**Subject: Remote-driven tracked carrier with a clearing roller**

Hello,

We bring stores to crews who clear and repair farmland after fighting. The last stretch of track may still hold small pressure mines, and today people carry the boxes along it. We need an unmanned, battery-driven tracked carrier, driven by radio, that pushes a clearing roller ahead of itself. We would take 200 a year.

It must carry 200 kg of boxed stores, lashed down and lifted on by hand no higher than 750 mm. Its own mass should not pass 410 kg. It should drive at 5 km/h, climb 10 degrees continuously and 25 degrees in short pulls, and stand there without power. With a full load and the roller down it must turn on the spot. We expect 4 kW of drive power for one hour. Our chargers give 48 V and 25 A through a two-pole plug.

The roller must cover both tracks and at least 30 mm beyond their outer edges. It must stay on the ground over its whole width where that ground is uneven by 15 mm. Whatever part of it a blast destroys, we must be able to replace in the field with hand tools.

The driver needs a forward view from at least 1.1 m above the ground. On our trailer the vehicle must fit within 4 m length, 1.4 m width and 1.1 m height. It also carries our mesh radio, 200 x 160 x 60 mm with four aerials standing 210 mm above it, which needs protection from knocks.

It works in mud, dust and rain and is hosed down afterwards: IP65. Anyone behind it must be able to stop it by hand, even if its computer hangs.

The builder is a sheet metal and welding shop with lathes. They have no injection moulding tools, and two fitters with a hoist assemble each vehicle.

Regards

**Design reasoning**

## What the ground and the load ask

Adding up the pieces gives about 471 kg, an estimate that is already above the 410 kg wanted. I size everything for 471 + 200 = 671 kg, or 6.58 kN. Rolling drag is taken as a tenth of the weight.

The sprocket has 12 teeth at 42 mm, so its pitch radius is 12 x 42 / 2π = 80.2 mm.

- **10 degrees, continuous:** 6.58 x (0.174 + 0.098) = 1.79 kN, or 72 N m per sprocket.
- **25 degrees, short:** 6.58 x (0.423 + 0.091) = 3.38 kN, or 135 N m.
- **Turning on the spot, grip 0.7:** each track needs 1.38 kN to scrub round, 1.19 kN to drag the roller sideways and 0.29 kN of rolling drag. That makes 2.86 kN, or 230 N m. This case sets the peak.

## Layout: what was weighed

| Question | Chosen | Dropped, and why |
|---|---|---|
| Roller | Six wheels on one axle, the inner four loose on it. Turning on the spot will cost this: castors put six pivots in the blast zone after all | One 1,160 mm drum: a stone under it lifts the whole line. Six sprung arms: six more hinges in the blast zone |
| Roller lift | Free hinge, lifting eye | Powered lift: up to 89 kg x 9.81 x 0.78 m = 0.68 kN m, and more mass |
| Drives | Two gear motors across the nose | Hub motors: a 170 mm motor does not fit a 150 mm sprocket |
| Road wheels | Sprung trailing arms, pins held at both ends | Rigid wheels: a few carry all on a bump. Pins held only at the hull: half the vehicle on one wheel, 3.3 kN x 133 mm = 440 N m, or 560 MPa in a 20 mm pin |
| Camera height | Folding mast | Fixed mast: cannot give a 1.1 m view under a 1.1 m limit. Telescope: sliding joints in mud |

The tub is 620 mm wide. Each gear motor with brake and encoder is 288 mm long, which leaves 27 mm between the two. The battery sits in the middle, the motor controllers ahead of it and the other electronics at the rear, with bulkheads between.

## Drive line

Each side has a 48 V, 2 kW motor giving 4.8 N m, 14 N m peak, and a 20:1 planetary gearbox rated at 250 N m. I count on 90 N m continuous and 250 N m peak at the sprocket. At 200 rpm the track runs 200 x 0.504 m = 101 m/min, or 6 km/h.

The spring-applied brake holds 16 x 20 = 320 N m at the sprocket. Standing on 25 degrees needs 112 N m.

The shaft runs in its own 6206 and 6005 bearings either side of the sprocket, so most of the track's pull stays out of the gearbox.

## Suspension and tracks

Six arms a side, 125 mm long, swing through 24 degrees, which gives the middle wheels 46 mm of travel. At their upper stops the eight light springs push with 61 N m / 0.12 m = 0.51 kN each. The four heavy ones under the drives push with 1.2 kN. That is 8.9 kN against 6.6 kN.

Each arm's 230 mm pivot tube has a bush at either end, right beside the pin's supports. The outer support is the side plate.

The idler slides 55 mm on a self-locking M16 nut, reached from behind.

## Roller that follows the ground

The wheels are 375 mm across and 186 mm wide at 195 mm pitch, 1,161 mm in all. The two outer wheels are bushed and carry the arm. The inner four have 80 mm bores on a 40 mm axle, so each floats 20 mm up or down.

The arm can drop 15 degrees, which lowers the roller by 169 mm, and rise 55.

If one inner wheel jams, it takes both tracks' peak push: 6.2 kN bends the axle with 1.8 kN m, or 418 MPa in a 40 x 5 mm tube. S355 would yield, so the axle is quenched and tempered 42CrMo4.

## Materials and processes at 200 a year

| Pieces | Material | Process and what it asks |
|---|---|---|
| Tub, deck, fenders | S235, 2 mm | Laser, brake, weld; flat patterns and simple folds |
| Cross members, rails, outriggers | S235 square tube | Sawn square and welded |
| Side plates | 5052, 4 mm | Laser; plain holes, with the threads in the steel behind |
| Swing arms | S355, 15 mm | Laser; tube and axle welded in |
| Pivot pins | C45 | Turned, ground, hard chromed |
| Springs | Spring steel, 10 and 12 mm | Coiled, tempered, powder coated |
| Road wheels, idlers | PA6 | Turned from cast bar; no mould |
| Sprockets | S355 | Laser-cut star and discs, welded to a turned hub |
| Roller bands, discs | S235, DC01 | Rolled; pressed on one simple tool |
| Battery and rear hatches | 6061-T6, 5 mm | Laser |
| Radio cover | HDPE | Rotationally moulded; lets radio through |
| Nose housing | ASA | Vacuum formed |
| Mast head | PA12 | Powder printed |

The load stands on the battery hatch, which is only 330 x 470 mm, so larger boxes overhang it. Taken as a strip over its 280 mm span, a 5 mm lid bends by about 2 mm under 200 kg spread evenly; 3 mm would give over 8. The 5 mm lid's stress is 1,962 N x 280 mm / 8 / 1,750 mm³ = 39 MPa, where 6061-T6 yields at about 240.

Motors, gearboxes, brakes, battery, tracks, bearings, cameras and switchgear are bought.

## Power, cables and the stop button

The battery holds 48 V x 100 Ah = 4.8 kWh. A 125 A fuse sits on its plus stud, and 25 mm² leads run through glands to the isolator and contactor, and two busbars feed the controllers. Signals and 24 V feeds follow the right wall and 48 V auxiliary power the left.

The rear stop button lies in the feed of the contactor and brake coils. Pressing it cuts the drives and closes both brakes, whatever the computer does.

Hatch screws end in blind bosses, so none of their holes leads inside. The bosses' collars also set the gasket's squeeze, from 4 to 2.8 mm.

## Assembly and field repair

1. Weld and paint the tub.
2. Lower the gear motors through the front hatch and slide them onto their saddles.
3. Bolt on the shafts in their housings and slide on the sprockets, from outside.
4. Fit pins, springs, arms and wheels.
5. Lay the track, then push the idler wheel onto its axle inside the loop.
6. Bolt on the side plates; fit electronics, mast and flaps.
7. Pin on the arm and thread the roller wheels onto their axle.

To change a roller wheel, undo one cross bolt, take off the collar and draw the axle sideways. With side plate, track and arm off, a worn pivot pin unscrews from outside.

## Check against the brief

- **Payload 200 kg:** lid and springs carry it by the sums above; to be tested.
- **Loading height 750 mm:** met, 656 mm over the lid's bolt heads.
- **Mass 410 kg:** missed, about 471 kg, and a larger battery and heavier roller wheels with their castor forks will add to it. Can your trailer take that?
- **5 km/h:** met, 6 km/h.
- **10 degrees continuous:** torque met, 72 of 90 N m; the heat in the closed front bay is to be tested.
- **25 degrees short, and standing there:** torque met, 135 of 250 N m, and the brakes hold 320 against 112 N m; grip on wet ground is to be tested.
- **Turning on the spot:** missed on grip. Torque is 230 of 250 N m, a thin margin; to be tested. But each track carries 2.85 kN, so it slips at 0.7 x 2.85 = 2.0 kN, short of the 1.38 + 1.19 = 2.57 kN needed. The roller's wheels must castor, so that they roll round the turn and their 1.19 kN falls below 2.0 - 1.38 = 0.62 kN. Swinging, each takes √(375² + 186²) = 419 mm, not the 195 mm it has, so each needs its own fork, in staggered rows; the force that starts them swinging is to be tested.
- **4 kW for one hour:** 4.8 kWh / (98 A x 48 V) = 1.02 h with all electronics on; no reserve, to be tested. A pack that has lost over 2% falls short, so a larger one must be chosen.
- **Charger:** met for current and a two-pole socket; 100 Ah at 25 A takes at least 4 h. Whether your plug fits and the charger's end voltage suits the pack is to be tested.
- **Roller cover:** met when driving straight, 44 mm past each track, but for gaps of 9 mm between the wheels and notches 18 mm wide in their rims, which the staggered rows must overlap.
- **Uneven ground, 15 mm:** missed. The inner four wheels follow it, but the arm cannot tilt sideways, so one of the outer two can lift. These two must float like the others; each wheel can then drop 80 - 40 = 40 mm below the highest. As the castor forks replace the common axle, this float has to be worked out together with them.
- **Field repair:** met for a wheel, and the arm comes off with two M12 pin bolts; what a blast does to axle and arm is to be tested. A bent axle can jam in its forks, whose bores are only 0.4 mm wider, so freeing it by hand must be worked out with the castor forks.
- **View from 1.1 m:** met, lower lens at 1.32 m, but boxes more than 0.65 m tall block it, and lower ones hide the ground close ahead.
- **Trailer:** met. Length is 3.49 m with the mast folded back and the arm level, width 1.24 m over the roller axle, height 0.99 m at the whip aerial. The staggered roller rows may add 4 - 3.49 = 0.51 m at most; whether they fit in that is still open.
- **Radio:** it fits under the cover, with its aerials ending 921 - 865 = 56 mm below the roof; what knocks the 4 mm HDPE withstands is to be tested.
- **Driven by radio:** a 2.4 GHz receiver with failsafe feeds the control board; its range, and that a lost signal stops the vehicle, are to be tested.
- **IP65:** to be tested.
- **Stop by hand:** met by the circuit; the 40 mm button is 415 mm up on the rear wall, and a slot in the lowered tailgate keeps it within reach.
- **Builder:** no piece we make needs an injection mould. The 45 kg battery goes in by hoist; whether two fitters manage every step is to be tried on the first vehicle.

Trade-offs I accept, but for the first two:

- The inner roller wheels press with only their own weight, about 100 N each, until the axle bears on them, and the outer two will too once they float. Some small pressure mines need more, and a live one can kill whoever follows. Each wheel must press harder than your mines' trip force, which we need from you; this costs mass and drag.
- The roller runs 1.74 m ahead of the tracks' middle, so in any bend tighter than 1.74² / (2 x 0.044) = 34 m the tracks swing outside the rolled lane. The new roller must be wide enough for your tightest bend, which you must tell us; the trailer leaves (1.40 - 1.24) / 2 = 0.08 m a side. A mine there, like one under the roller, can hurt people nearby, so an engraved plate of 300 x 120 mm, glued to the tub's rear wall below the stop button, orders everybody to stay beyond your clearing rules' safety distance while it drives on uncleared ground. The manual must say the same.
- A full load uses about half of the wheel travel.
- The drop sides end below the lid. They keep in small kit beside the tub, while lashings to six eyes hold the load.
- The tailgate must be lowered before the mast folds.

The larger battery and the roller's changes named above are not in the model below yet. Battery size, wheel weight, wheel float, castoring and roller width hold up its release, as do your answers on mass, trip force and bends. With the new roller, the sums for climbing, turning and the axle must be done again.

design.py (build123d, millimetres) builds the pieces and their assembly, and ends with product, the parts list, where each made piece names the folder of its shop programs. Its other words: bodies: what moves as one, the first standing still; joins: how the copies of a body hold; joints: a tree, each at 0 in the pose drawn; stops: copies that meet at the end of a range; couples: gears, screws, belts and cables; followers: pushed along until they touch; rolls: how it runs on the floor; springs: their two ends; cables: drawn only; order: each copy with the way it comes from, and how far; show: about six seconds of the product at work; along: threaded on before the wire is fixed; pushed: stays until it is moved on; carries: the load of its use; yearly: how many are made in a year; spec: the ratings, loads, sizes and flows of such a product; drives: what moves each axis; tools: tool points with their payload; harnesses: wires and cables with their ends, holds and runs, cut to length. Part 1 of 5:

FILE: design.py
"""Tracked carrier robot with a pushed clearing roller. X forward, Y left, Z up; a size named _W is a distance from the centre plane."""
from functools import cache
from math import asin, atan2, ceil, cos, degrees, hypot, pi, radians, sin, tan

from build123d import *


SIDE, END, CUT = Plane.XZ, Plane.YZ, Mode.SUBTRACT
RIGHT, LEFT = SIDES = (-1, 1)


def polar(r, angle, aside=0.0, centre=(0, 0)):
    a = radians(angle)
    return centre[0] + r * cos(a) - aside * sin(a), centre[1] + r * sin(a) + aside * cos(a)


def bolt_circle(d, count, start=0.0, centre=(0, 0)):
    return [polar(d / 2, start + k * 360 / count, centre=centre) for k in range(count)]


def corners(dx, dy, centre=(0, 0)):
    return [(centre[0] + i * dx, centre[1] + j * dy) for j in SIDES for i in SIDES]


# Hull
HULL_W, WALL, BEND_R = 310, 2, 3
INSIDE_W = HULL_W - WALL
REAR_X, NOSE_X, FLOOR_Z, DECK_Z = -110, 1765, 150, 585
GLACIS_X, CHIN_Z, SEAM_Z, BROW_Z, BROW_X = 1485, 400, 460, 517, 1652
SOLE_Z, CEILING_Z = FLOOR_Z + WALL, DECK_Z - WALL
BULKHEAD_X, BULKHEAD_T = (680, 1035), 1.5
MEMBER, MEMBER_X = 40, (250, 770, 950)
MOUNT_Z = SOLE_Z + MEMBER
WEB_X, WEB_TOP, EYE_BLOCK, EYE_THREAD = 30, 336, (25, 40, 30), 18
BOSS_D, BOSS_COLLAR, BOSS_LONG, BOSS_THREAD = 10, 14, 22, 13
LOOM_W, LOOM_Z, LOOM_X, LOOM_D = 290, 480, (180, 1400), 6
CROSS_LOOM, POWER_LOOM, CROSS_LOOM_W = (LOOM_X[1] + LOOM_D / 2, LOOM_Z + LOOM_D), (1055, 390), HULL_W + 4
TRUNK_W, FEED_Z, GROMMET_HOLE = 262, 535, 30  # cable ways in the bulkheads
SAFETY_PLATE, SAFETY_PLATE_Z = (300, 120, 1), 260  # on the rear wall, below the stop button
MINUS_Y, CHARGE_Y, PLUS_Y = FEED_Y = (-60, 95, 130)
FENDER_Z, FENDER_T, FENDER_W, FENDER_TIP_X = 479, 2, 558, 1700
FENDER_BOLTS, CLEAT_W, CLEAT_T = (1668, 1688), HULL_W + 10, 6
MUDGUARD = [(-134, FENDER_Z), (-136, 412), (-158, 364), (-219, 320)]
OUTRIGGER_X, OUTRIGGER_Z, PAD_T, PAD_BOLTS = (-17, 731, 1495), FENDER_Z - FENDER_T - MEMBER / 2, 10, 84

# Side plates
PLATE_W, PLATE_T, PLATE_TOP, PLATE_BOTTOM, PLATE_FRONT = 547, 4, 476, 152, 1590
SKIN_W = PLATE_W + PLATE_T
SILL_Z, LINTEL_Z, REAR_WINDOW, FRONT_WINDOW = 236, 419, (65, 644), (821, 1262, 1366)
REAR_LEDGE, FRONT_LEDGE = (81, 628), (843, 1250)
TOP_BOLTS = [(x + k * PAD_BOLTS / 2, OUTRIGGER_Z) for x in OUTRIGGER_X for k in SIDES]
CORNER_BOLTS = [(-92, 289), (48, 296)]
FITTING, FITTING_LEAN, FITTING_T, FITTING_BOSS = (892, 202), 8, 5, 10
FLANGE_HEAD = {6: (14.2, 10, 6.6), 8: (18, 13, 8.1), 10: (22.3, 15, 9.2)}  # DIN 6921: flange, across flats, height

# Track and suspension
TRACK_W, TRACK_WIDTH, CARCASS, TREAD, TREAD_BARS = 446, 180, 10, 12, 73
LUGS, LUG_PITCH, LUG_HIGH, LUG_WIDE, LUG_BASE, LUG_TIP = 88, 42, 22, 56, 28, 6  # the pitch is measured on the cords, in the middle of the carcass
WHEEL_D, WHEEL_WIDE, WHEEL_GAP, BEARING_INSET, SWELL = 155, 110, 60, 4, 0.6
WHEEL_W = TRACK_W - WHEEL_WIDE / 2
SEAT_W, CAP_W = WHEEL_W + BEARING_INSET, WHEEL_W + WHEEL_WIDE - BEARING_INSET
SWING, SWING_T, SWING_WIDE, SWING_W, AXLE_W = 125, 15, 48, 372, 355
DROOP, REAR_DROOP, BUMP = 40, 28, 16  # degrees below level
STATION_X, STATION_PITCH, FRONT_RISE = 128, 243, 17
PIVOT_Z = CARCASS + TREAD + WHEEL_D / 2 + SWING * sin(radians(DROOP))
STOP_R, STOP_ANGLE, STOP_D, STOP_RAIL_T, STOP_RAIL_WIDE = 70, 50, 20, 3, 43
BUFFER_D, BUFFER_LONG, PADDLE_T, PADDLE_WIDE = 36, 50, 6, 30
BUFFER_W = SWING_W + (SWING_T - BUFFER_LONG) / 2
RISES = [STOP_R * (1 - sin(radians(STOP_ANGLE + REAR_DROOP))), 0, 0, 0, 0, FRONT_RISE]
STATIONS = [((STATION_X + k * STATION_PITCH, PIVOT_Z + rise), DROOP if k else REAR_DROOP) for k, rise in enumerate(RISES)]
PIVOTS = [pivot for pivot, _ in STATIONS]
AXLES = [polar(SWING, 180 + droop, centre=pivot) for pivot, droop in STATIONS]
STOPS = [polar(STOP_R, STOP_ANGLE + droop, centre=pivot) for pivot, droop in STATIONS]
PIN_D, DOUBLER_T, SOCKET_D, SOCKET_W, SOCKET_PILOT, SOCKET_THREAD = 20, 5, 30, HULL_W + 3, 10, 17
TUBE_D, TUBE_W, TOMMY_HOLE, JOURNAL_D = 30, (SOCKET_W + 2, PLATE_W - 2), (8, 50), 19.94  # the journal before its chrome
COIL_BORE, SPRING_W, FIXED_LEG, MOVING_LEG, MANDREL_W = 60, 317.5, 64, 132, (320, 366)
LIGHT_SPRING = (10, 4, 11, 11)  # wire, whole coils, pitch, degrees of preload: 1.75 N m a degree, 19 N m hanging, 61 at the stop
REAR_SPRING = (*LIGHT_SPRING[:3], LIGHT_SPRING[3] + DROOP - REAR_DROOP)  # wound further by as much as the rearmost arm can still drop
FRONT_SPRING, LIGHT_STATIONS = (12, 3, 14, 8), 4  # under the drives: 4.5 N m a degree, 36 N m hanging, 145 at the stop
GUIDE_X, GUIDE_LONG, GUIDE_HIGH, GUIDE_Z, GUIDE_SCREWS, GUIDE_ARM_T = 731, 300, 20, 329, [(-25, 0), (25, 0)], 6
GUIDE_FLANGE, GUIDE_BEND_R = 38, 8

# Idler and tensioner
IDLER, IDLER_D, TIGHTEN, SLACKEN = (-65, 288), 130, 35, 20  # the take-up is 53 mm of track
SLIDE_W, SLIDE_T, SLIDE_BOLTS, SLIDE_SLEEVE, SLIDE_SLEEVE_LONG = HULL_W + 12, 15, corners(40, 40, (45, 0)), 16, 19.5
BLOCK_T, BLOCK_X, TENSION_W, ROOT_D, ROD_D, ROD_X, ROD_THREAD = 15, -85, SLIDE_W + 9, 40, 16, (-141, -25), 85

DRIVE, TEETH, RATIO, STAR_T, SPROCKET_T, SPROCKET_HUB_D = (1457, 287), 12, 20, 25, 10, 48
SPROCKET_D = TEETH * LUG_PITCH / pi - CARCASS
TOOTH_NOSE, TOOTH_FLANK, TOOTH_ROOT = 4, 3, 9  # radius, degrees, radius
RING_T, REGISTER, GEARBOX_BOLTS, MOTOR_BOLTS, BRAKE_BOLTS = 6, 80, bolt_circle(110, 4, 45), bolt_circle(152, 4, 45), bolt_circle(112, 3, 90)
GEARBOX_LONG, MOTOR_LONG, MOTOR_D, BRAKE_LONG, TERMINAL_BOX = 110, 115, 170, 48.4, 112
GEARBOX_W = INSIDE_W - RING_T
MOTOR_W = GEARBOX_W - GEARBOX_LONG
BRAKE_W = MOTOR_W - MOTOR_LONG
SHAFT_W, BEARING_W, RACE_W, HUB_W, HUB_END_W, SEAL_W, HOUSING_END_W = 240, 344, 360, 380, 490, 365, 372
FLANGE_T, O_RING, CORD, BONDED_T = 12, 126, 2.5, 1.5
KEY_LONG, KEY_W = 50, (270, 415)
CAP_BOLTS, CAP_SPIGOT, CAP_FLANGE, CAP_HEX, CAP_HIGH = bolt_circle(76, 3, 15), 58, 8, 44, 22
CAP_MARKS = [polar(39, 159 + 12 * k) for k in range(7)]
ENCODER_SCREWS = [(-30, 0), (30, 0)]
GEARBOX_DOWEL, SADDLE_W = (55, 0), (BRAKE_W + 6, MOTOR_W - 10)

# Roller arm; lengths named _U run along the arm from its hinge
ARM_HINGE, ROLLER_X, ROLLER_D = (1678, 541), 2376, 375
ARM_LONG = hypot(ROLLER_X - ARM_HINGE[0], ARM_HINGE[1] - ROLLER_D / 2)
ARM_SLOPE = degrees(asin((ARM_HINGE[1] - ROLLER_D / 2) / ARM_LONG))
ARM_UP, ARM_DOWN, ARM_STOP_R, ARM_STOP_WAY, ARM_STOP_D = 55, 15, 39, 205, 20  # the foot of a 30 degree slope lifts the arm by 51
ARM_STOP = polar(ARM_STOP_R, ARM_STOP_WAY)
ARM_BUFFER, ARM_BUFFER_W, SEAT_PLATE_W, SEAT_PLATE_HIGH, SEAT_FOOT, GUSSET_T = (50, 40), (228, 282), 200, 54, -12.5, 6
ARM_TUBE, BRACE, SPLAY, BRACE_SPLAY, BRACE_W = 50, 40, 25, 17, 200
ROOT_U, TIE_U, BAR_U, BAR_WIDE, FORK_PAST = 72, 190, 515, 30, 66
BRACKET_T, BACKING_T, BRACKET_BOLTS = 8, 12, [(-98, 0), (-66, 0)]
LUG_W, LUG_T, ARM_PLAY, FORK_T = HULL_W + BRACKET_T + 4, 12, 2.5, 10  # the play takes up what the two weldments stray
ROLLER_PITCH, BAND_WIDE, BAND_T, NOTCHES, NOTCH_ANGLE, NOTCH_DEEP = 195, 186, 4, 16, 5.5, 70  # it rolls 44 mm past each track's outer edge
ROLLER_HUB, ROLLER_HUB_D, ROLLER_BORE, ROLLER_SEAT, ROLLER_AXLE, AXLE_WALL, SPACER_T = 190.5, 90, 80, 82, 40, 5, 4
FORK_W = 3 * ROLLER_PITCH + SPACER_T / 2 + 0.25
DISC_T, DISC_Z, COLLAR = 2, BAND_WIDE / 2 - 4, 20
DISH = [(ROLLER_D / 2 - BAND_T - 0.1, 0), (168, 0), (156, -16), (114, -16), (104, -4), (92, -4), (76, -22), (ROLLER_HUB_D / 2 + 0.1, -22)]
DISC_SLOT_R, DISC_SLOT, DISC_HOLES = 133, (40, 14), bolt_circle(118, 4, 20)
ROLLER_Y = [(k - 2.5) * ROLLER_PITCH for k in range(6)]
ROLLER_PHASE = (23, 14, 30, 5, 20, 35)

# Deck, drop sides and tailgate
KNUCKLE_D, HINGE_Z, PANEL_T, PANEL_BOTTOM = 20, FENDER_Z + 14, 2, FENDER_Z + 4
HINGE_W = SKIN_W + PLATE_T + FLANGE_HEAD[10][2] - KNUCKLE_D / 2
PANEL_W, PANEL_X, PANEL_TOP, HINGE_X = HINGE_W - KNUCKLE_D / 2, (-105, 1458), 625, (-68, 418, 1065, 1373)
SLOT_X, SLOT_PITCH, SLOT_LONG, SLOT_RAKE, SLOT_Z = -61, 256, 151, 42, (566, 612)
FLANGE_X, CORNER_Z, GRIP_X, PANEL_SCREW = (-45, 1400), PANEL_TOP - 5, (-83, 1427), (-22, 515)
GATE_X, GATE_W, GATE_TOP, GATE_HINGE_W, GATE_OPEN = REAR_X - 4, 535, 660, 470, 159.5
LATCH_Z, LATCH_IN, LATCH_X, GATE_LATCH_W, POST_T, PLUNGER_NOSE, PLUNGER_TRAVEL = 585, 34, (-72, 1426), 380, 12, 20, 6
RAIL, RAIL_W, RAIL_Z, RAIL_X, RAIL_POST_X = 25, 470, 630, (-85, PANEL_X[1]), (10, 731)
HATCH_T, HATCH_LAP, HATCH_PITCH, GASKET_T, GASKET_SET = 3, 25, 155, 4, 2.8  # closed-cell EPDM, squeezed to the bosses' collars
BOSS_Z = DECK_Z + GASKET_SET
REAR_BAY, BATTERY_BAY, FRONT_BAY = (325, 406, 350), (860, 280, 420), (1180, 220, 490)  # openings: centre x, length, width
COAMING_Z, BATTERY_HATCH_T = 642, 5  # the load stands on this lid
REAR_HATCH_T = 5  # two lashing eyes pull on this lid
LID_Z = BOSS_Z + REAR_HATCH_T
COVER_HALF, COVER_CORNER, COVER_T = (200, 140), 56, 4
COVER_ROWS = [(LID_Z + 1, 0), (845, 13), (872, 22), (925, 68)]  # height, inset
COVER_SCREW_X, COVER_SCREW_Z = 122, 655
NOSE_BOX_X, NOSE_BOX_HALF, NOSE_BOX_CORNER, NOSE_BOX_T, NOSE_BOX_SCREWS = 1450, (130, 140), 40, 2.2, corners(85, 95)
NOSE_BASE_ROWS, NOSE_LID_ROWS, NOSE_POST = [(0, 8), (9, 1.3), (34, 0)], [(37, 0), (70, 13)], 60
NOSE_CAMERA_X, NOSE_LENS_Z, NOSE_CAMERA_SCREWS = 1536, 21.5, [(0, -32), (0, 32)]
NOSE_OPENING, LENS_HOLE = (140, 92, 8, (44, 0)), 18  # the sealed camera and its gland stand in the opening
DECK_EYES, HATCH_EYES = [(x, s * 288) for x in (380, 1305) for s in SIDES], [(445, s * 160) for s in SIDES]
FLAT_ANTENNA, FLAT_SCREWS, FLAT_FOOT_W = (297, -350), corners(35, 42, (0, -45)), 290
BRIDGE_X, BRIDGE_W, BRIDGE_Z, BRIDGE_SCREWS = (10, 90), 120, 650, corners(22, 138, (50, 0))
WHIP, REAR_LAMP = (52, 0), (38, -80)
DECK_GLANDS = [(-20, -60), WHIP, REAR_LAMP, (FLAT_ANTENNA[0], -245)]
NOSE_GLAND, HATCH_GLAND = (1440, 0), (165, 0)
LAMP, LAMP_W, LAMP_WIDE, LAMP_LEAD_X = (1526, 535), 456, 84, 1487
STALK_GLAND, ISOLATOR, CHARGE_SOCKET, STOP_BUTTON_Z = (1400, 545), (1180, 532), (1345, 528), 415
STALK_PIVOT, STALK_LOCK, STALK_LEAN, STALK_LONG, SWIVEL_T, SWIVEL_HIGH, SWIVEL_THREAD, SHELF_T, EAR_T = (1472, 660), 27, 25, 107, 15, 27, 13, 4, 6

# Mast; lengths run up the mast from its hinge
MAST_X, MAST_LEAN, MAST_FOLD = -64, 10.5, 100
LEG, LEG_T, LEG_W, KNEE, SHOULDER, LEG_TOP = 45, 5, 160, 282, 392, 432
MAST_Z = DECK_Z + (LEG / 2 + (MAST_X - REAR_X) * sin(radians(MAST_LEAN + MAST_FOLD - 90))) / cos(radians(MAST_LEAN + MAST_FOLD - 90))
MAST_LOCK, FOOT_T, FOOT_W, SLEEVE_D, LOCK_HOLE = 50, 20, LEG_W - LEG_T - 2, 14, 6.1
DISC_SPRING_HIGH = 1.7  # 2.15 when free: each presses with 2.6 kN, and the two hinges brake the mast with about 20 N m
CROSS_PLATE, POLE_D, POLE_WALL, POLE_HOLE, POLE_TOP, HEAD_SCREW, HEAD_TOP = 250, 35, 4, 25, 684, 674, 783
HEAD_CAMERAS, CAMERA_DIP, COLLAR_AT, MAST_BOX, MAST_BOX_SCREWS, LEG_BOLT = (712, 756), 18, 484, 182, (-40, 40), 264
PUCK_SCREWS, PUCK_TILT, REAR_CAMERA_DIP, MAST_SOCKETS = [(0, -31), (0, 31)], 8, 35, corners(11, 12, (0, 10))

# Electrics
BATTERY, BATTERY_STUDS, BATTERY_RODS, TRAY_T = (250, 370, 320), [(105, MINUS_Y), (105, -MINUS_Y)], corners(50, 195), 2
TERMINAL_FUSES, FUSE_BAR_T, FUSE_TOP = [(0, y + MINUS_Y) for y in (CHARGE_Y, PLUS_Y)], 3, 15
BATTERY_TOP, STRAP_PAD_T, STRAP_PAD_SET = MOUNT_Z + TRAY_T + BATTERY[2], 3, 2.5
SPREADER_T, SPREADER_STUDS = 8, corners(70, 226) + [(5, s * 72) for s in SIDES]
CONTROLLER_W, CONTROLLER_SCREWS, POST_HIGH = 150, corners(88, 58), 56
MINUS_X, PLUS_X, PHASE_X, PHASE_PITCH, SIGNAL_X, SIGNAL_PITCH = -75, -35, 65, 35, 15, 32
CONTACTOR_SCREWS = [(PLUS_X / 2, -42), (PLUS_X / 2, 42)]
FAN, FAN_T, FAN_X, FAN_Z, FAN_SCREWS, FAN_FOOT_SCREWS, FAN_BRACKET_T = 120, 38, 60, 85, corners(52.5, 52.5), [(85, s * 48) for s in SIDES], 3
AUX_FUSE_X, FUSE_SCREWS, FUSE_STUD_Y, FUSE_HIGH = 28, [(0, -48), (0, 48)], 25, 26
BUSBAR_T, DAMPER, TRAY_SCREWS, SHELF_PLATE_T = 3, 20, corners(178, 153), 3
TRAY_Z = MOUNT_Z + DAMPER + SHELF_PLATE_T
COMPUTER, CONVERTER, RECEIVER = (140, 130, 50), (90, 120, 36), (70, 90, 28)
COMPUTER_AT, CONVERTER_24_AT, CONVERTER_12_AT, RECEIVER_AT = (425, -70), (335, 75), (440, 75), (215, 75)
BOARD, BOARD_R, BOARD_AT, BOARD_SCREWS, BOARD_T, STANDOFF = (140, 100), 3, (245, -85), corners(65, 45) + [(0, -45), (0, 45)], 1.6, 10
RADIO, RADIO_X, CRADLE_T = (200, 160, 60), 345, 2
CLINCH_HOLE, GLAND_HOLE = 8.7, 16.2


# ---- Features, used inside BuildPart

def block(x0, x1, y0, y1, z0, z1, mode=Mode.ADD, plane=Plane.XY):
    with Locations(plane.location * Pos((x0 + x1) / 2, (y0 + y1) / 2, (z0 + z1) / 2)):
        Box(abs(x1 - x0), abs(y1 - y0), abs(z1 - z0), mode=mode)


def boss(d, z0, z1, at=((0, 0),), plane=Plane.XY, mode=Mode.ADD):
    with Locations(*[plane.location * Pos(x, y, (z0 + z1) / 2) for x, y in at]):
        Cylinder(d / 2, abs(z1 - z0), mode=mode)


def holes(d, z0, z1, at=((0, 0),), plane=Plane.XY):
    boss(d, z0, z1, at, plane, CUT)


def slab(sketch, z0, z1, plane=Plane.XY, mode=Mode.ADD):
    extrude(plane.offset(z0).location * sketch, amount=z1 - z0, dir=plane.z_dir, mode=mode)


def spin(sketch, mode=Mode.ADD):
    revolve(SIDE.location * sketch, Axis.Z, mode=mode)


def hexagon(flats, z0, z1):
    """A hexagon with its corners chamfered on both faces."""
    r, tip = flats / 2, flats / 2 / cos(radians(30))
    drop = 0.8 * (tip - r)
    with BuildPart(mode=Mode.PRIVATE) as nut:
        slab(outline(bolt_circle(2 * tip, 6)), z0, z1)
        spin(outline([(0, z0), (r - 0.05, z0), (tip + 0.05, z0 + drop), (tip + 0.05, z1 - drop), (r - 0.05, z1), (0, z1)]), Mode.INTERSECT)
    add(nut.part)


# ---- Sketches

def shifted(points, by):
    return [(x + by[0], y + by[1]) for x, y in points]


def outline(points):
    """A polygon; a third number at a corner is its radius."""
    with BuildSketch() as sketch:
        Polygon(*[p[:2] for p in points], align=None)
        for p in points:
            if len(p) > 2:
                fillet(sketch.vertices().sort_by_distance((p[0], p[1], 0))[0], p[2])
    return sketch.sketch


def rounded(long, wide, r, centre=(0, 0), turn=0):
    with BuildSketch() as sketch:
        with Locations(centre):
            SlotOverall(long, wide, rotation=turn) if r >= wide / 2 else RectangleRounded(long, wide, r, rotation=turn)
    return sketch.sketch


def turning(a, b, c):
    """Degrees by which a path turns left at b."""
    return (degrees(atan2(c[1] - b[1], c[0] - b[0]) - atan2(b[1] - a[1], b[0] - a[0])) + 180) % 360 - 180


def heading(a, b):
    return degrees(atan2(b[1] - a[1], b[0] - a[0]))


def folded(path, t, r):
    """The section of a sheet of thickness t that lies left of the path, with inside radius r."""
    near, far = [path[0]], [polar(0, heading(*path[:2]), t, path[0])]
    for a, b, c in zip(path, path[1:], path[2:]):
        turn = turning(a, b, c)
        near.append((*b, r + t * (turn > 0)))
        far.append((*polar(-t * tan(radians(turn / 2)), heading(a, b), t, b), r + t * (turn < 0)))
    return outline(near + [path[-1], polar(0, heading(*path[-2:]), t, path[-1])] + far[::-1])


def turned(outside, inside=(), start=0.0, edge=0.5):
    """Half section of a turned piece from steps (diameter, up to z), with its outside corners chamfered."""
    def steps(rows):
        return [(d / 2, z) for (d, z1), z0 in zip(rows, [start] + [z for _, z in rows]) for z in (z0, z1)]
    sharp, points = steps(outside) + steps(inside or [(0, outside[-1][1])])[::-1], []
    for a, b, c in zip(sharp[-1:] + sharp, sharp, sharp[1:] + sharp[:1]):
        room = min(hypot(b[0] - a[0], b[1] - a[1]), hypot(c[0] - b[0], c[1] - b[1]))
        broken = edge and b[0] > 0 and turning(a, b, c) > 0 and room > 3.2 * edge
        points += [polar(-edge, heading(a, b), 0, b), polar(edge, heading(b, c), 0, b)] if broken else [b]
    return outline(points)


def box_section(wide, high, wall):
    with BuildSketch() as sketch:
        RectangleRounded(wide, high, 2 * wall)
        RectangleRounded(wide - 2 * wall, high - 2 * wall, wall, mode=CUT)
    return sketch.sketch


def octagon(half, corner, inset, r):
    a, b, c = half[0] - inset, half[1] - inset, corner - inset * (2 - 2 ** 0.5)
    return outline([(a, b - c, r), (a - c, b, r), (c - a, b, r), (-a, b - c, r), (-a, c - b, r), (c - a, -b, r), (a - c, -b, r), (a, c - b, r)])


def inner_rows(rows, wall):
    """Rows (height, inset) of the room inside a hood of even wall."""
    path = [(-inset, z) for z, inset in rows] + [(-rows[-1][1] - 10, rows[-1][0])]
    inner = [polar(-wall * tan(radians(turning(a, b, c) / 2)), heading(a, b), wall, b) for a, b, c in zip(path, path[1:], path[2:])]
    return [(rows[0][0], rows[0][1] + wall / sin(radians(heading(*path[:2]))))] + [(z, -x) for x, z in inner]


def hatch_screws(bay):
    x, long, wide = bay
    dx, dy = (long + HATCH_LAP) / 2, (wide + HATCH_LAP) / 2
    nx, ny = ceil(2 * dx / HATCH_PITCH), ceil(2 * dy / HATCH_PITCH)
    return [(x + (2 * i / nx - 1) * dx, (2 * j / ny - 1) * dy) for i in range(nx + 1) for j in range(ny + 1) if i in (0, nx) or j in (0, ny)]


def foot_screws(size, centre=(0, 0)):
    return corners(size[0] / 2 - 10, size[1] / 2 - 6, centre)


def cover_w(z):
    (z0, _), (z1, inset) = COVER_ROWS[:2]
    return COVER_HALF[1] - inset * (z - z0) / (z1 - z0)


def cover_wall(s, x):
    """The outer face of the rounded cover at one of its screws."""
    slope = cover_w(COVER_SCREW_Z) - cover_w(COVER_SCREW_Z + 1)
    return Plane((x, s * cover_w(COVER_SCREW_Z), COVER_SCREW_Z), (1, 0, 0), (0, s, slope))


# ---- Plain shapes that several pieces share

def plate(sketch, t, *bores):
    with BuildPart() as part:
        slab(sketch, 0, t)
        for d, at in bores:
            holes(d, 0, t, at)
    return part.part


def ring(d, bore, t, *bores):
    with BuildPart() as part:
        boss(d, 0, t)
        for size, at in ((bore, [(0, 0)]), *bores):
            if size:
                holes(size, 0, t, at)
    return part.part


def revolved(sketch):
    with BuildPart() as part:
        spin(sketch)
    return part.part


def square_tube(size, wall, long, mitres=(0, 0)):
    """Along x about its middle; a mitre moves that end by tan(mitre) times y."""
    a, b = (size * tan(radians(m)) for m in mitres)
    with BuildPart() as part:
        slab(box_section(size, size, wall), -long / 2 - size, long / 2 + size, END)
        slab(outline([(-long / 2 - a, -size), (long / 2 - b, -size), (long / 2 + b, size), (-long / 2 + a, size)]), -size, size, mode=Mode.INTERSECT)
    return part.part


def mirrored(piece):
    with BuildPart() as part:
        add(piece)
        mirror(about=SIDE, mode=Mode.REPLACE)
    return part.part


# ---- Hull weldment

def make_hull_floor():
    with BuildPart() as part:
        slab(folded([(REAR_X, CEILING_Z), (REAR_X, FLOOR_Z), (GLACIS_X, FLOOR_Z), (NOSE_X, CHIN_Z), (NOSE_X, SEAM_Z)], WALL, BEND_R), -INSIDE_W, INSIDE_W, SIDE)
        holes(22.3, REAR_X, REAR_X + WALL, [(-SLOT_PITCH / 2, STOP_BUTTON_Z)], END)  # IEC 60947-5-1 panel hole
        holes(GLAND_HOLE, REAR_X, REAR_X + WALL, [(SLOT_PITCH / 2, STOP_BUTTON_Z)], END)  # breather
    return part.part


def make_hull_deck():
    with BuildPart() as part:
        slab(folded([(NOSE_X, SEAM_Z), (NOSE_X, BROW_Z), (BROW_X, DECK_Z), (REAR_X, DECK_Z)], WALL, BEND_R), -INSIDE_W, INSIDE_W, SIDE)
        for x, long, wide in (REAR_BAY, BATTERY_BAY, FRONT_BAY):
            slab(rounded(long, wide, 8, (x, 0)), CEILING_Z, DECK_Z, mode=CUT)
        holes(BOSS_D + 0.2, CEILING_Z, DECK_Z, deck_bosses())
        holes(GLAND_HOLE, CEILING_Z, DECK_Z, DECK_GLANDS + [NOSE_GLAND])
        holes(11, CEILING_Z, DECK_Z, DECK_EYES)
    return part.part


def deck_bosses():
    return hatch_screws(REAR_BAY) + hatch_screws(FRONT_BAY) + BRIDGE_SCREWS + shifted(NOSE_BOX_SCREWS, (NOSE_BOX_X, 0)) + shifted(NOSE_CAMERA_SCREWS, (NOSE_CAMERA_X, 0))


def hull_side(opening):
    r = BEND_R + WALL
    profile = outline([(REAR_X, DECK_Z), (REAR_X, FLOOR_Z, r), (GLACIS_X, FLOOR_Z, r), (NOSE_X, CHIN_Z, r), (NOSE_X, BROW_Z, r), (BROW_X, DECK_Z, r)])
    return plate(profile, WALL, opening, (SOCKET_D + 0.2, PIVOTS), (STOP_D + 0.2, STOPS), (REGISTER + 0.4, [DRIVE]), (11, shifted(GEARBOX_BOLTS, DRIVE)),
                 (13.5, shifted(BRACKET_BOLTS + [(0, 0)], ARM_HINGE)), (GLAND_HOLE, [(LAMP_LEAD_X, LAMP[1])]), (LOOM_D + 0.2, [CROSS_LOOM, POWER_LOOM]))


def make_right_hull_side():
    return hull_side((GLAND_HOLE, [STALK_GLAND]))


def make_left_hull_side():
    return hull_side((22.3, [ISOLATOR, CHARGE_SOCKET]))


def bulkhead(*bores):
    sheet = outline([(-INSIDE_W, SOLE_Z), (INSIDE_W, SOLE_Z), (INSIDE_W, CEILING_Z), (-INSIDE_W, CEILING_Z)])
    return plate(sheet, BULKHEAD_T, (GROMMET_HOLE, [(s * TRUNK_W, LOOM_Z) for s in SIDES]), (LOOM_D + 0.2, [(s * LOOM_W, LOOM_Z) for s in SIDES]), *bores)


def make_rear_bulkhead():
    return bulkhead()


def make_front_bulkhead():
    return bulkhead((GLAND_HOLE, [(y, FEED_Z) for y in FEED_Y]))


def make_idler_web():
    """Props the walls where the tension pads bear on them"""
    with BuildPart() as part:
        slab(folded([(WEB_X, SOLE_Z), (WEB_X, WEB_TOP), (WEB_X - 20, WEB_TOP)], BULKHEAD_T, BULKHEAD_T), -INSIDE_W, INSIDE_W, SIDE)
    return part.part


def make_deck_boss():
    """Blind and seal welded, so that no screw hole leads into the hull"""
    return revolved(turned([(BOSS_D, 0), (BOSS_COLLAR, GASKET_SET)], [(0, GASKET_SET - BOSS_THREAD), (6, GASKET_SET)], start=GASKET_SET - BOSS_LONG))


def make_eye_block():
    long, wide, high = EYE_BLOCK
    with BuildPart() as part:
        block(-long / 2, long / 2, -wide / 2, wide / 2, -high, 0)
        holes(10, -EYE_THREAD, 0)
    return part.part


def make_loom_rod():
    return ring(LOOM_D, 0, LOOM_X[1] - LOOM_X[0])


def make_cross_loom_rod():
    return ring(LOOM_D, 0, 2 * CROSS_LOOM_W)


def make_cross_member():
    return square_tube(MEMBER, 2, 2 * INSIDE_W)


def make_mounting_boss():
    return revolved(turned([(20, MEMBER)], [(0, MEMBER - 20), (6, MEMBER)]))


def make_outrigger():
    return square_tube(MEMBER, 2, PLATE_W - PAD_T - HULL_W)


def make_outrigger_pad():
    return plate(rounded(PAD_BOLTS + 32, MEMBER, 4), PAD_T, (10, [(s * PAD_BOLTS / 2, 0) for s in SIDES]))


@cache
def make_right_fender():
    tip, corner = Vector(FENDER_TIP_X, -HULL_W), Vector(PLATE_FRONT, -FENDER_W)
    edge = (corner - tip).normalized()
    with BuildPart() as part:
        slab(outline([(REAR_X, -HULL_W), (REAR_X, -FENDER_W), (corner.X, corner.Y), (tip.X, tip.Y)]), FENDER_Z - FENDER_T, FENDER_Z)
        slab(folded([(0, FENDER_Z)] + MUDGUARD, FENDER_T, FENDER_T), HULL_W, PLATE_W - 1, SIDE)
        slab(folded([(7, LINTEL_Z), (7, FENDER_Z), (-5, FENDER_Z)], FENDER_T, FENDER_T), 6, (corner - tip).length - 4, Plane(tip, (-edge.Y, edge.X, 0), edge))
        holes(7, FENDER_Z - FENDER_T, FENDER_Z, [(x, -CLEAT_W) for x in FENDER_BOLTS])
    return part.part


def make_left_fender():
    return mirrored(make_right_fender())


def make_fender_cleat():
    pitch = FENDER_BOLTS[1] - FENDER_BOLTS[0]
    return plate(outline([(-pitch / 2 - 12, -10), (pitch / 2 + 12, -10), (pitch / 2 + 5, 10, 5), (-pitch / 2 - 5, 10, 5)]), CLEAT_T, (6, [(s * pitch / 2, 0) for s in SIDES]))


def make_pivot_doubler():
    return plate(rounded(STOP_R + 46, 46, 23, (STOP_R / 2, 0)), DOUBLER_T, (SOCKET_D + 0.2, [(0, 0)]), (STOP_D + 0.2, [(STOP_R, 0)]))


def make_pivot_socket():
    """Blind and seal welded: a worn pin is unscrewed from outside"""
    face = SOCKET_W - HULL_W
    floor = face - SOCKET_PILOT
    return revolved(turned([(20, -12), (SOCKET_D, 0), (44, face)], [(0, floor - SOCKET_THREAD), (12, floor), (PIN_D, face)], start=-35))


def make_pivot_pin():
    """Ground and hard chromed; a bar through the cross hole screws it home."""
    long = PLATE_W - SOCKET_W + SOCKET_PILOT
    with BuildPart() as part:
        spin(turned([(12, -3), (9.4, 0), (JOURNAL_D, long)], [(0, long - 20), (10, long)], start=2 - SOCKET_THREAD))
        holes(TOMMY_HOLE[0], -PIN_D, PIN_D, [(0, long - TOMMY_HOLE[1])], SIDE)
    return part.part


def make_stop_pin():
    return ring(STOP_D, 0, BUFFER_W + BUFFER_LONG - INSIDE_W + DOUBLER_T)


def make_stop_rail():
    """Lies on the stop pins and takes their thrust along the wall"""
    (x0, _), (x4, z4), (x5, z5) = shifted([STOPS[0], *STOPS[4:]], (0, STOP_D / 2))
    return plate(folded([(x0 - 10, z4), (x4 + 60, z4), (x5 - 80, z5), (x5 + 20, z5)], STOP_RAIL_T, STOP_RAIL_T), STOP_RAIL_WIDE)


def make_drive_ring():
    return ring(140, REGISTER + 0.4, RING_T, (11, GEARBOX_BOLTS), (6, [GEARBOX_DOWEL]))


def make_motor_saddle():
    """The gear motor slides forward on two of these, and lies in line with its bore until it is bolted"""
    r, floor, knee = MOTOR_D / 2 + 0.2, SOLE_Z - DRIVE[1], GLACIS_X - DRIVE[0]
    rise = heading((GLACIS_X, FLOOR_Z), (NOSE_X, CHIN_Z))
    bend = (knee - WALL * tan(radians(rise / 2)), floor)
    toe = polar(80, rise, centre=bend)
    with BuildPart() as part:
        slab(outline([(-165, floor), (*bend, 8), toe, (toe[0], -40, 3), (0, -40), (0, -r), (-135, -r, 20), (-165, -r - 12, 3)]), 0, WALL)
        holes(2 * r, 0, WALL)
    return part.part


def make_tension_pad():
    side = [(BLOCK_X, 25), (-20, 55, 20), (102, 55, 10)]
    with BuildPart() as part:
        slab(outline([(x, -y, *r) for x, y, *r in side] + side[::-1]), 0, SLIDE_W - HULL_W)
        holes(10, 0, SLIDE_W - HULL_W, SLIDE_BOLTS)
        slab(rounded(135, 40, 20, (12.5, 0)), 0, SLIDE_W - HULL_W, mode=CUT)  # clears the axle's weld
    return part.part


def make_tension_block():
    return plate(rounded(50, 2 * (TENSION_W - HULL_W), 2, turn=90), BLOCK_T, (ROD_D + 1.5, [(0, 0)]))


def make_guide_arm():
    """Its flange is welded all round and spreads the guide's load over the wall"""
    root = HULL_W - TRACK_W
    with BuildPart() as part:
        slab(folded([(22, GUIDE_ARM_T), (root, GUIDE_ARM_T), (root, GUIDE_ARM_T - GUIDE_FLANGE)], GUIDE_ARM_T, GUIDE_BEND_R), -40, 40, END)
        fillet(part.edges().filter_by(Axis.Z).group_by(Axis.Y)[-1], 8)
        holes(6, 0, GUIDE_ARM_T, GUIDE_SCREWS)
    return part.part


def make_arm_backing_plate():
    return plate(rounded(134, 36, 18, (BRACKET_BOLTS[0][0] / 2, 0)), BACKING_T, (12, BRACKET_BOLTS + [(0, 0)]))


def make_nose_doubler():
    """Backs the skin where the arm's buffers land"""
    return plate(rounded(INSIDE_W - SEAT_PLATE_W, SEAT_PLATE_HIGH, 2), GUSSET_T)


def make_battery_tray():
    half = BATTERY[0] / 2 + 4
    with BuildPart() as part:
        slab(folded([(-half, 30), (-half, 0), (half, 0), (half, 30)], TRAY_T, TRAY_T), -212, 212, SIDE)
        holes(CLINCH_HOLE, 0, TRAY_T, BATTERY_RODS)
        slab(rounded(130, 320, 20), 0, TRAY_T, mode=CUT)
    return part.part


def make_coaming_wall():
    a, b = BATTERY_BAY[1] / 2 + HATCH_LAP, BATTERY_BAY[2] / 2 + HATCH_LAP
    return plate(folded([(0, -b), (a, -b), (a, b), (0, b)], WALL, BEND_R), COAMING_Z - WALL - DECK_Z)


def hatch_plate(bay, t, bore, frame=False):
    x, long, wide = bay
    with BuildPart() as part:
        slab(rounded(long + 2 * HATCH_LAP, wide + 2 * HATCH_LAP, BEND_R + WALL, (x, 0)), 0, t)
        holes(bore, 0, t, hatch_screws(bay))
        if frame:
            slab(rounded(long, wide, 8, (x, 0)), 0, t, mode=CUT)
    return part.part


def make_coaming_flange():
    return hatch_plate(BATTERY_BAY, WALL, BOSS_D + 0.2, frame=True)


def make_deck_rail():
    return square_tube(RAIL, 1.5, RAIL_X[1] - RAIL_X[0])


def make_rail_post():
    return square_tube(RAIL, 1.5, RAIL_Z - RAIL - FENDER_Z)


def make_front_panel():
    return plate(rounded(GATE_W - HULL_W, RAIL_Z - FENDER_Z, 2), PANEL_T)


def make_latch_post():
    foot = FENDER_Z - LATCH_Z  # the narrow foot clears the panel's lower edge
    return plate(outline([(-13, foot), (15, foot), (15, -24, 10), (LATCH_IN, -10), (LATCH_IN, 13, 4), (-13, 13, 10)]), POST_T, (12, [(0, 0)]))


def make_hinge_fork():
    """Its bolt is the hinge pin: the lock nut is run up to the fork, not tightened."""
    foot = FENDER_Z - HINGE_Z
    with BuildPart() as part:
        slab(folded([(10, 24), (foot, 24), (foot, -24), (10, -24)], 2, 2), -9, 9, END)
        slab(rounded(60, 18, 9, (0, -21), 90), -25, 25, mode=Mode.INTERSECT)
        holes(6.3, -25, 25)
    return part.part


def make_mast_foot():
    foot, lock = DECK_Z - MAST_Z, polar(MAST_LOCK, 90 + MAST_LEAN)
    lean = -foot * tan(radians(MAST_LEAN))
    profile = outline([(lean - 20, foot), (lean + 20, foot), (*polar(16, 90 + MAST_LEAN, -16, lock), 10), (*polar(16, 90 + MAST_LEAN, 16, lock), 10)])
    return plate(profile, FOOT_T, (10.2, [(0, 0)]), (12, [lock]))


def make_lamp_bracket():
    foot = FENDER_Z - LAMP[1]
    return plate(outline([(-25, foot), (25, foot), (25, 25, 24), (-25, 25, 24)]), 3, (9, [(0, 0)]))


def make_antenna_bracket():
    x, y = FLAT_ANTENNA
    with BuildPart() as part:
        slab(folded([(-FLAT_FOOT_W, DECK_Z), (-FLAT_FOOT_W, RAIL_Z + 3), (-RAIL_W - 8, RAIL_Z + 3)], 3, 3), x - 50, x + 50, END)
        holes(CLINCH_HOLE, RAIL_Z, RAIL_Z + 3, shifted(FLAT_SCREWS, (x, y)))
    return part.part


def make_stalk_shelf():
    return plate(rounded(98, 60, 6), SHELF_T)


def make_stalk_post():
    return revolved(turned([(14, 28)], edge=2))


def make_stalk_ear():
    foot = RAIL_Z + SHELF_T - STALK_PIVOT[1]
    with BuildPart() as part:
        slab(outline([(-42, foot), (15, foot), (15, 17, 12), (-42, 17, 12)]), 0, EAR_T)
        holes(6.6, 0, EAR_T)
        slab(rounded(16, 7.4, 3.7, (-STALK_LOCK, 0), 90), 0, EAR_T, mode=CUT)  # sets the camera's tilt
    return part.part


# ---- Side plates

def make_side_plate():
    (x0, x1), (x2, x3, x4) = REAR_WINDOW, FRONT_WINDOW
    with BuildPart() as part:
        slab(outline([(REAR_X, PLATE_TOP), (REAR_X, PLATE_BOTTOM, 100), (1375, PLATE_BOTTOM, 200), (1492, 232, 150), (PLATE_FRONT, 422, 20), (PLATE_FRONT, PLATE_TOP)]), 0, PLATE_T)
        slab(outline([(x0, SILL_Z, 10), (x1, SILL_Z, 10), (x1, LINTEL_Z, 18), (x0, LINTEL_Z, 18)]), 0, PLATE_T, mode=CUT)
        slab(outline([(x2, SILL_Z, 10), (x3, SILL_Z, 10), (x4, LINTEL_Z, 18), (x2, LINTEL_Z, 18)]), 0, PLATE_T, mode=CUT)
        holes(11, 0, PLATE_T, TOP_BOLTS + PIVOTS + CORNER_BOLTS + [FITTING])
        holes(CAP_SPIGOT + 3, 0, PLATE_T, [DRIVE])  # the cap centres itself on the shaft before it is tightened
        holes(9, 0, PLATE_T, shifted(CAP_BOLTS, DRIVE))
    return part.part


def make_corner_plate():
    profile = outline([(REAR_X, PLATE_TOP, 4), (-116, 418, 60), (-152, 358, 120), (-219, 317, 8), (-217, 277, 20), (-195, 246, 12), (-84, 260, 60), (50, 405, 20), (50, PLATE_TOP, 4)])
    return plate(profile, PLATE_T, (11, TOP_BOLTS[:2] + CORNER_BOLTS[:1]))


def make_corner_strap():
    (x0, z0), (x1, z1) = CORNER_BOLTS
    return plate(rounded(hypot(x1 - x0, z1 - z0) + 30, 30, 15, ((x0 + x1) / 2, (z0 + z1) / 2), heading(*CORNER_BOLTS)), PAD_T, (10, CORNER_BOLTS))


def make_cap_ring():
    return ring(100, CAP_SPIGOT + 3, PAD_T, (8, CAP_BOLTS))


def ledge(span):
    half = (span[1] - span[0]) / 2
    with BuildPart() as part:
        slab(folded([(43, SILL_Z + 43), (0, SILL_Z), (0, SILL_Z - 20)], 2, 2), -half, half, END)
        fillet([e for e in part.edges() if abs(e.length - 2) < 0.01 and e.center().Y > 40], 16)
    return part.part


def make_rear_ledge():
    return ledge(REAR_LEDGE)


def make_front_ledge():
    return ledge(FRONT_LEDGE)


def make_side_hook():
    with BuildPart() as part:
        slab(folded([(-15, 0), (86, 0), (86, 32)], FITTING_T, 6), -15, 15, END)
        holes(11, 0, FITTING_T)
    return part.part


def make_side_hook_boss():
    return revolved(turned([(48, 6), (34, FITTING_BOSS)], [(11, FITTING_BOSS)], edge=1))


# ---- Running gear

def swing_arm(droop):
    """The axle lies along -x; the notch takes the stop pin through the arm's travel."""
    a, b, half = STOP_ANGLE + droop - DROOP, STOP_ANGLE + droop - BUMP, SWING_WIDE / 2
    r, seat, root, tip, finger = BUFFER_D / 2, BUFFER_D / 2 + PADDLE_T, STOP_R - 24, STOP_R + PADDLE_WIDE / 2, 14
    with BuildPart() as part:
        slab(outline([(-SWING, -half), (0, -half), polar(0, a, -half), (*polar(root, a, -r - finger), 20), (*polar(tip - 6, a, -r - finger), 8), (*polar(tip - 6, a, -r), 2),
                      (*polar(root, a, -r), 5), (*polar(root, b, seat), 5), polar(tip, b, seat), (*polar(tip, b, seat + finger), 8), (-45, half, 12), (-SWING, half)]), 0, SWING_T)
        boss(SWING_WIDE, 0, SWING_T, [(0, 0), (-SWING, 0)])
        holes(TUBE_D + 0.2, 0, SWING_T, [(0, 0), (-SWING, 0)])
    return part.part


def make_swing_arm():
    return swing_arm(DROOP)


def make_rear_swing_arm():
    """The track's tension holds it at half travel; it drops to take up slack."""
    return swing_arm(REAR_DROOP)


def make_stop_paddle():
    with BuildPart() as part:
        block(-PADDLE_WIDE / 2, PADDLE_WIDE / 2, -PADDLE_T / 2, PADDLE_T / 2, 0, BUFFER_LONG)
    return part.part


def make_pivot_tube():
    long = TUBE_W[1] - TUBE_W[0]
    return revolved(turned([(TUBE_D, long)], [(23, 21), (22, long - 21), (23, long)]))


def make_pivot_bush():
    return revolved(turned([(30, 0), (23, 20)], [(PIN_D + 0.1, 20)], start=-1.5, edge=0))


def make_pivot_seal():
    return revolved(outline([(14.6, 6), (14.6, 2.5), (15.6, 2), (18.4, -0.6), (19.6, -0.6), (17.2, 2.4), (19, 3), (18.5, 6)]))  # V-ring VA-30, stretched on, its lip pressed


def make_spring_mandrel():
    long = MANDREL_W[1] - MANDREL_W[0]
    return revolved(turned([(COIL_BORE - 4, long)], [(TUBE_D - 0.2, long)]))


def make_wheel_axle():
    root, end = SWING_W - AXLE_W, CAP_W - 0.5 - AXLE_W
    return revolved(turned([(PIN_D, root), (TUBE_D, root + SWING_T), (32, SEAT_W - AXLE_W), (25, end)], [(0, end - 20), (10, end)]))  # seats of two 6205


def twin_wheel(d):
    tyre, deep, seat = (WHEEL_WIDE - WHEEL_GAP) / 2, BEARING_INSET + 15, 51.8  # seats of two 6205, still tight at 60 C; the shoulders and the cap trap both rings
    return revolved(turned([(d, tyre), (72, WHEEL_WIDE - tyre), (d, WHEEL_WIDE)], [(seat, deep), (45, WHEEL_WIDE - deep - SWELL), (seat, WHEEL_WIDE)], edge=1))


def make_road_wheel():
    return twin_wheel(WHEEL_D)


def make_idler_wheel():
    return twin_wheel(IDLER_D)


def make_wheel_spacer():
    long = CAP_W - SEAT_W - 30
    return revolved(turned([(30, long)], [(26, long)], edge=0))


def make_wheel_cap():
    return revolved(turned([(32, 2), (48, 6)], [(10.5, 6)]))


def winding(spring):
    """The coil's radius, the headings of its fixed and its moving leg, and the angle wound between them."""
    wire, coils, _, _ = spring
    r = (COIL_BORE + wire) / 2
    fixed = STOP_ANGLE + degrees(asin((r + (STOP_D + wire) / 2) / STOP_R))
    moving = 180 - degrees(asin((r + (PIN_D + wire) / 2) / SWING))
    return r, fixed, moving, 360 * coils + 180 + fixed - moving


def spring_ends(spring, hand):
    """Tip of the fixed leg, the way from there to the coil, and tip of the moving leg."""
    r, fixed, moving, angle = winding(spring)
    (x0, y0), (dx, dy), (x1, y1) = polar(FIXED_LEG, fixed, -r), polar(-1, fixed), polar(MOVING_LEG, moving, r)
    return Vector(hand * x0, y0, 0), Vector(hand * dx, dy, 0), Vector(hand * x1, y1, spring[2] * angle / 360)


def torsion_spring(spring, hand):
    (wire, _, pitch, _), (tip, way, last) = spring, spring_ends(spring, hand)
    first = tip + way * FIXED_LEG
    helix = Edge.make_helix(pitch, last.Z, winding(spring)[0], lefthand=hand > 0).rotate(Axis.Z, degrees(atan2(first.Y, first.X)))
    stretches = [Edge.make_line(tip, first).trim(0, 0.9), helix.trim(0.01, 0.99), Edge.make_line(helix @ 1, last).trim(0.05, 1)]
    with BuildPart() as part:
        with BuildLine() as path:
            add(stretches)
            for a, b in zip(stretches, stretches[1:]):
                Spline(a @ 1, b @ 0, tangents=(a % 1, b % 0))
        with BuildSketch(Plane(tip, z_dir=way)):
            Circle(wire / 2)
        sweep(path=path.wire())
    return part.part


def make_right_rear_spring():
    return torsion_spring(REAR_SPRING, 1)


def make_left_rear_spring():
    return torsion_spring(REAR_SPRING, -1)


def make_right_torsion_spring():
    return torsion_spring(LIGHT_SPRING, 1)


def make_left_torsion_spring():
    return torsion_spring(LIGHT_SPRING, -1)


def make_right_front_spring():
    return torsion_spring(FRONT_SPRING, 1)


def make_left_front_spring():
    return torsion_spring(FRONT_SPRING, -1)


def make_stop_buffer():
    return ring(BUFFER_D, STOP_D, BUFFER_LONG)


def make_tension_slide():
    shift, travel = (TIGHTEN - SLACKEN) / 2, TIGHTEN + SLACKEN
    with BuildPart() as part:
        slab(rounded(178, 116, 12, (49, 0)), 0, SLIDE_T)
        holes(30.2, 0, SLIDE_T)
        slab(rounded(80, 34, 12, (84, 0)), 0, SLIDE_T, mode=CUT)
        block(*ROD_X, -ROD_D / 2 - 0.1, ROD_D / 2 + 0.1, 0, SLIDE_T, CUT)
        for x, y in SLIDE_BOLTS:
            slab(rounded(travel + SLIDE_SLEEVE, SLIDE_SLEEVE + 0.4, SLIDE_SLEEVE, (x + shift, y)), 0, SLIDE_T, mode=CUT)
    return part.part


def make_slide_sleeve():
    """Its bolt stays tight; the slide runs under its flange, also when its plate is rolled thick."""
    return revolved(turned([(SLIDE_SLEEVE, SLIDE_T + 0.8), (30, SLIDE_SLEEVE_LONG)], [(10.5, SLIDE_SLEEVE_LONG)]))


def make_tension_rod():
    return ring(ROD_D, 0, ROD_X[1] - ROD_X[0])


def make_idler_axle():
    end, seat = CAP_W - 0.5 - SLIDE_W, SEAT_W - SLIDE_W
    return revolved(turned([(30, SLIDE_T), (ROOT_D, seat - 8), (32, seat), (25, end)], [(0, end - 20), (10, end)]))  # seats of two 6205


def make_track_guide():
    half = GUIDE_LONG / 2
    with BuildPart() as part:
        slab(outline([(-half - GUIDE_HIGH, -GUIDE_HIGH), (half + GUIDE_HIGH, -GUIDE_HIGH), (half, 0), (-half, 0)]), -25, 25, SIDE)
        with Locations(*GUIDE_SCREWS):
            CounterSinkHole(3.3, 7.72, counter_sink_angle=90)  # ISO 10642 M6, 1 mm under the face
    return part.part

def track_wraps():
    """What the belt's inner face goes round, from the sprocket over the top: centre, radius (negative where it sags), heading in and out."""
    sag = [((GUIDE_X + s * GUIDE_LONG / 2, GUIDE_Z + LUG_HIGH + 3000), -3000) for s in (1, -1)]
    wheels = [(DRIVE, SPROCKET_D / 2), *sag, (IDLER, IDLER_D / 2), *[(AXLES[k], WHEEL_D / 2) for k in (0, 1, 4, 5)]]
    ways = [heading(a, b) + degrees(asin((ra - rb) / hypot(b[0] - a[0], b[1] - a[1]))) for (a, ra), (b, rb) in zip(wheels, wheels[1:] + wheels[:1])]
    return [(centre, r, a, a + (b - a + 90) % 360 - 90) for (centre, r), a, b in zip(wheels, ways[-1:] + ways, ways)]


def track_loop(out):
    """All that lies inside the belt's inner face, and so much further out."""
    arcs = [[polar(0, way, -r - out, centre) for way in (a, (a + b) / 2, b)] for centre, r, a, b in track_wraps()]
    with BuildSketch() as sketch:
        with BuildLine():
            for arc, following in zip(arcs, arcs[1:] + arcs[:1]):
                ThreePointArc(*arc)
                Line(arc[2], following[0])
        make_face()
    return sketch.sketch


def track_stations(count):
    """Even steps along the cords, from the sprocket's foremost gap: a point of the inner face and its heading."""
    wraps, stretches = track_wraps(), []
    for (centre, r, a, b), (following, r2, _, _) in zip(wraps, wraps[1:] + wraps[:1]):
        p, q = polar(0, b, -r, centre), polar(0, b, -r2, following)
        stretches += [(radians(b - a) * (r + CARCASS / 2), centre, r, a, b), (hypot(q[0] - p[0], q[1] - p[1]), centre, r, b, b)]
    whole, stations = sum(s[0] for s in stretches), []
    for k in range(count):
        run = (radians(90 - wraps[0][2]) * (SPROCKET_D + CARCASS) / 2 + k * whole / count) % whole
        for long, centre, r, a, b in stretches:
            if run < long:
                way = a + (b - a) * run / long
                stations.append(Location(polar(run * (a == b), way, -r, centre), way))
                break
            run -= long
    return stations


def make_track():
    bar = plate(outline([(-5, -CARCASS - TREAD), (5, -CARCASS - TREAD), (10, 2 - CARCASS), (-10, 2 - CARCASS)]), TRACK_WIDTH)
    lug = plate(outline([(-LUG_BASE / 2, -1), (LUG_BASE / 2, -1), (LUG_TIP / 2, LUG_HIGH), (-LUG_TIP / 2, LUG_HIGH)]), LUG_WIDE)
    with BuildPart() as part:
        slab(track_loop(CARCASS), -TRACK_WIDTH / 2, TRACK_WIDTH / 2)
        slab(track_loop(0), -TRACK_WIDTH / 2, TRACK_WIDTH / 2, mode=CUT)
        add([station * Pos(Z=-TRACK_WIDTH / 2) * bar for station in track_stations(TREAD_BARS)] + [station * Pos(Z=-LUG_WIDE / 2) * lug for station in track_stations(LUGS)])
    return part.part


# ---- Drive

def make_sprocket_disc():
    """One carries the belt on each side of the star; soil falls between them and out of the windows."""
    return ring(SPROCKET_D, SPROCKET_HUB_D + 0.2, SPROCKET_T, (32, bolt_circle(98, TEETH // 2)))


def make_sprocket_star():
    flank, half = radians(TOOTH_FLANK), 180 / TEETH
    apex = SPROCKET_D / 2 - TOOTH_NOSE + TOOTH_NOSE / sin(flank)
    gullet = apex * sin(flank) / sin(flank + radians(half))
    teeth = [corner for k in range(TEETH) for corner in ((*polar(gullet, 2 * k * half), TOOTH_ROOT), (*polar(apex, (2 * k + 1) * half), TOOTH_NOSE))]
    return plate(outline(teeth), STAR_T, (SPROCKET_HUB_D + 0.2, [(0, 0)]))


def make_sprocket_hub():
    end = HUB_END_W - HUB_W
    with BuildPart() as part:
        spin(turned([(SPROCKET_HUB_D, end)], [(30, end)]))
        block(0, 18.3, -4, 4, 0, end, CUT)  # DIN 6885 keyway for 8 x 7
    return part.part
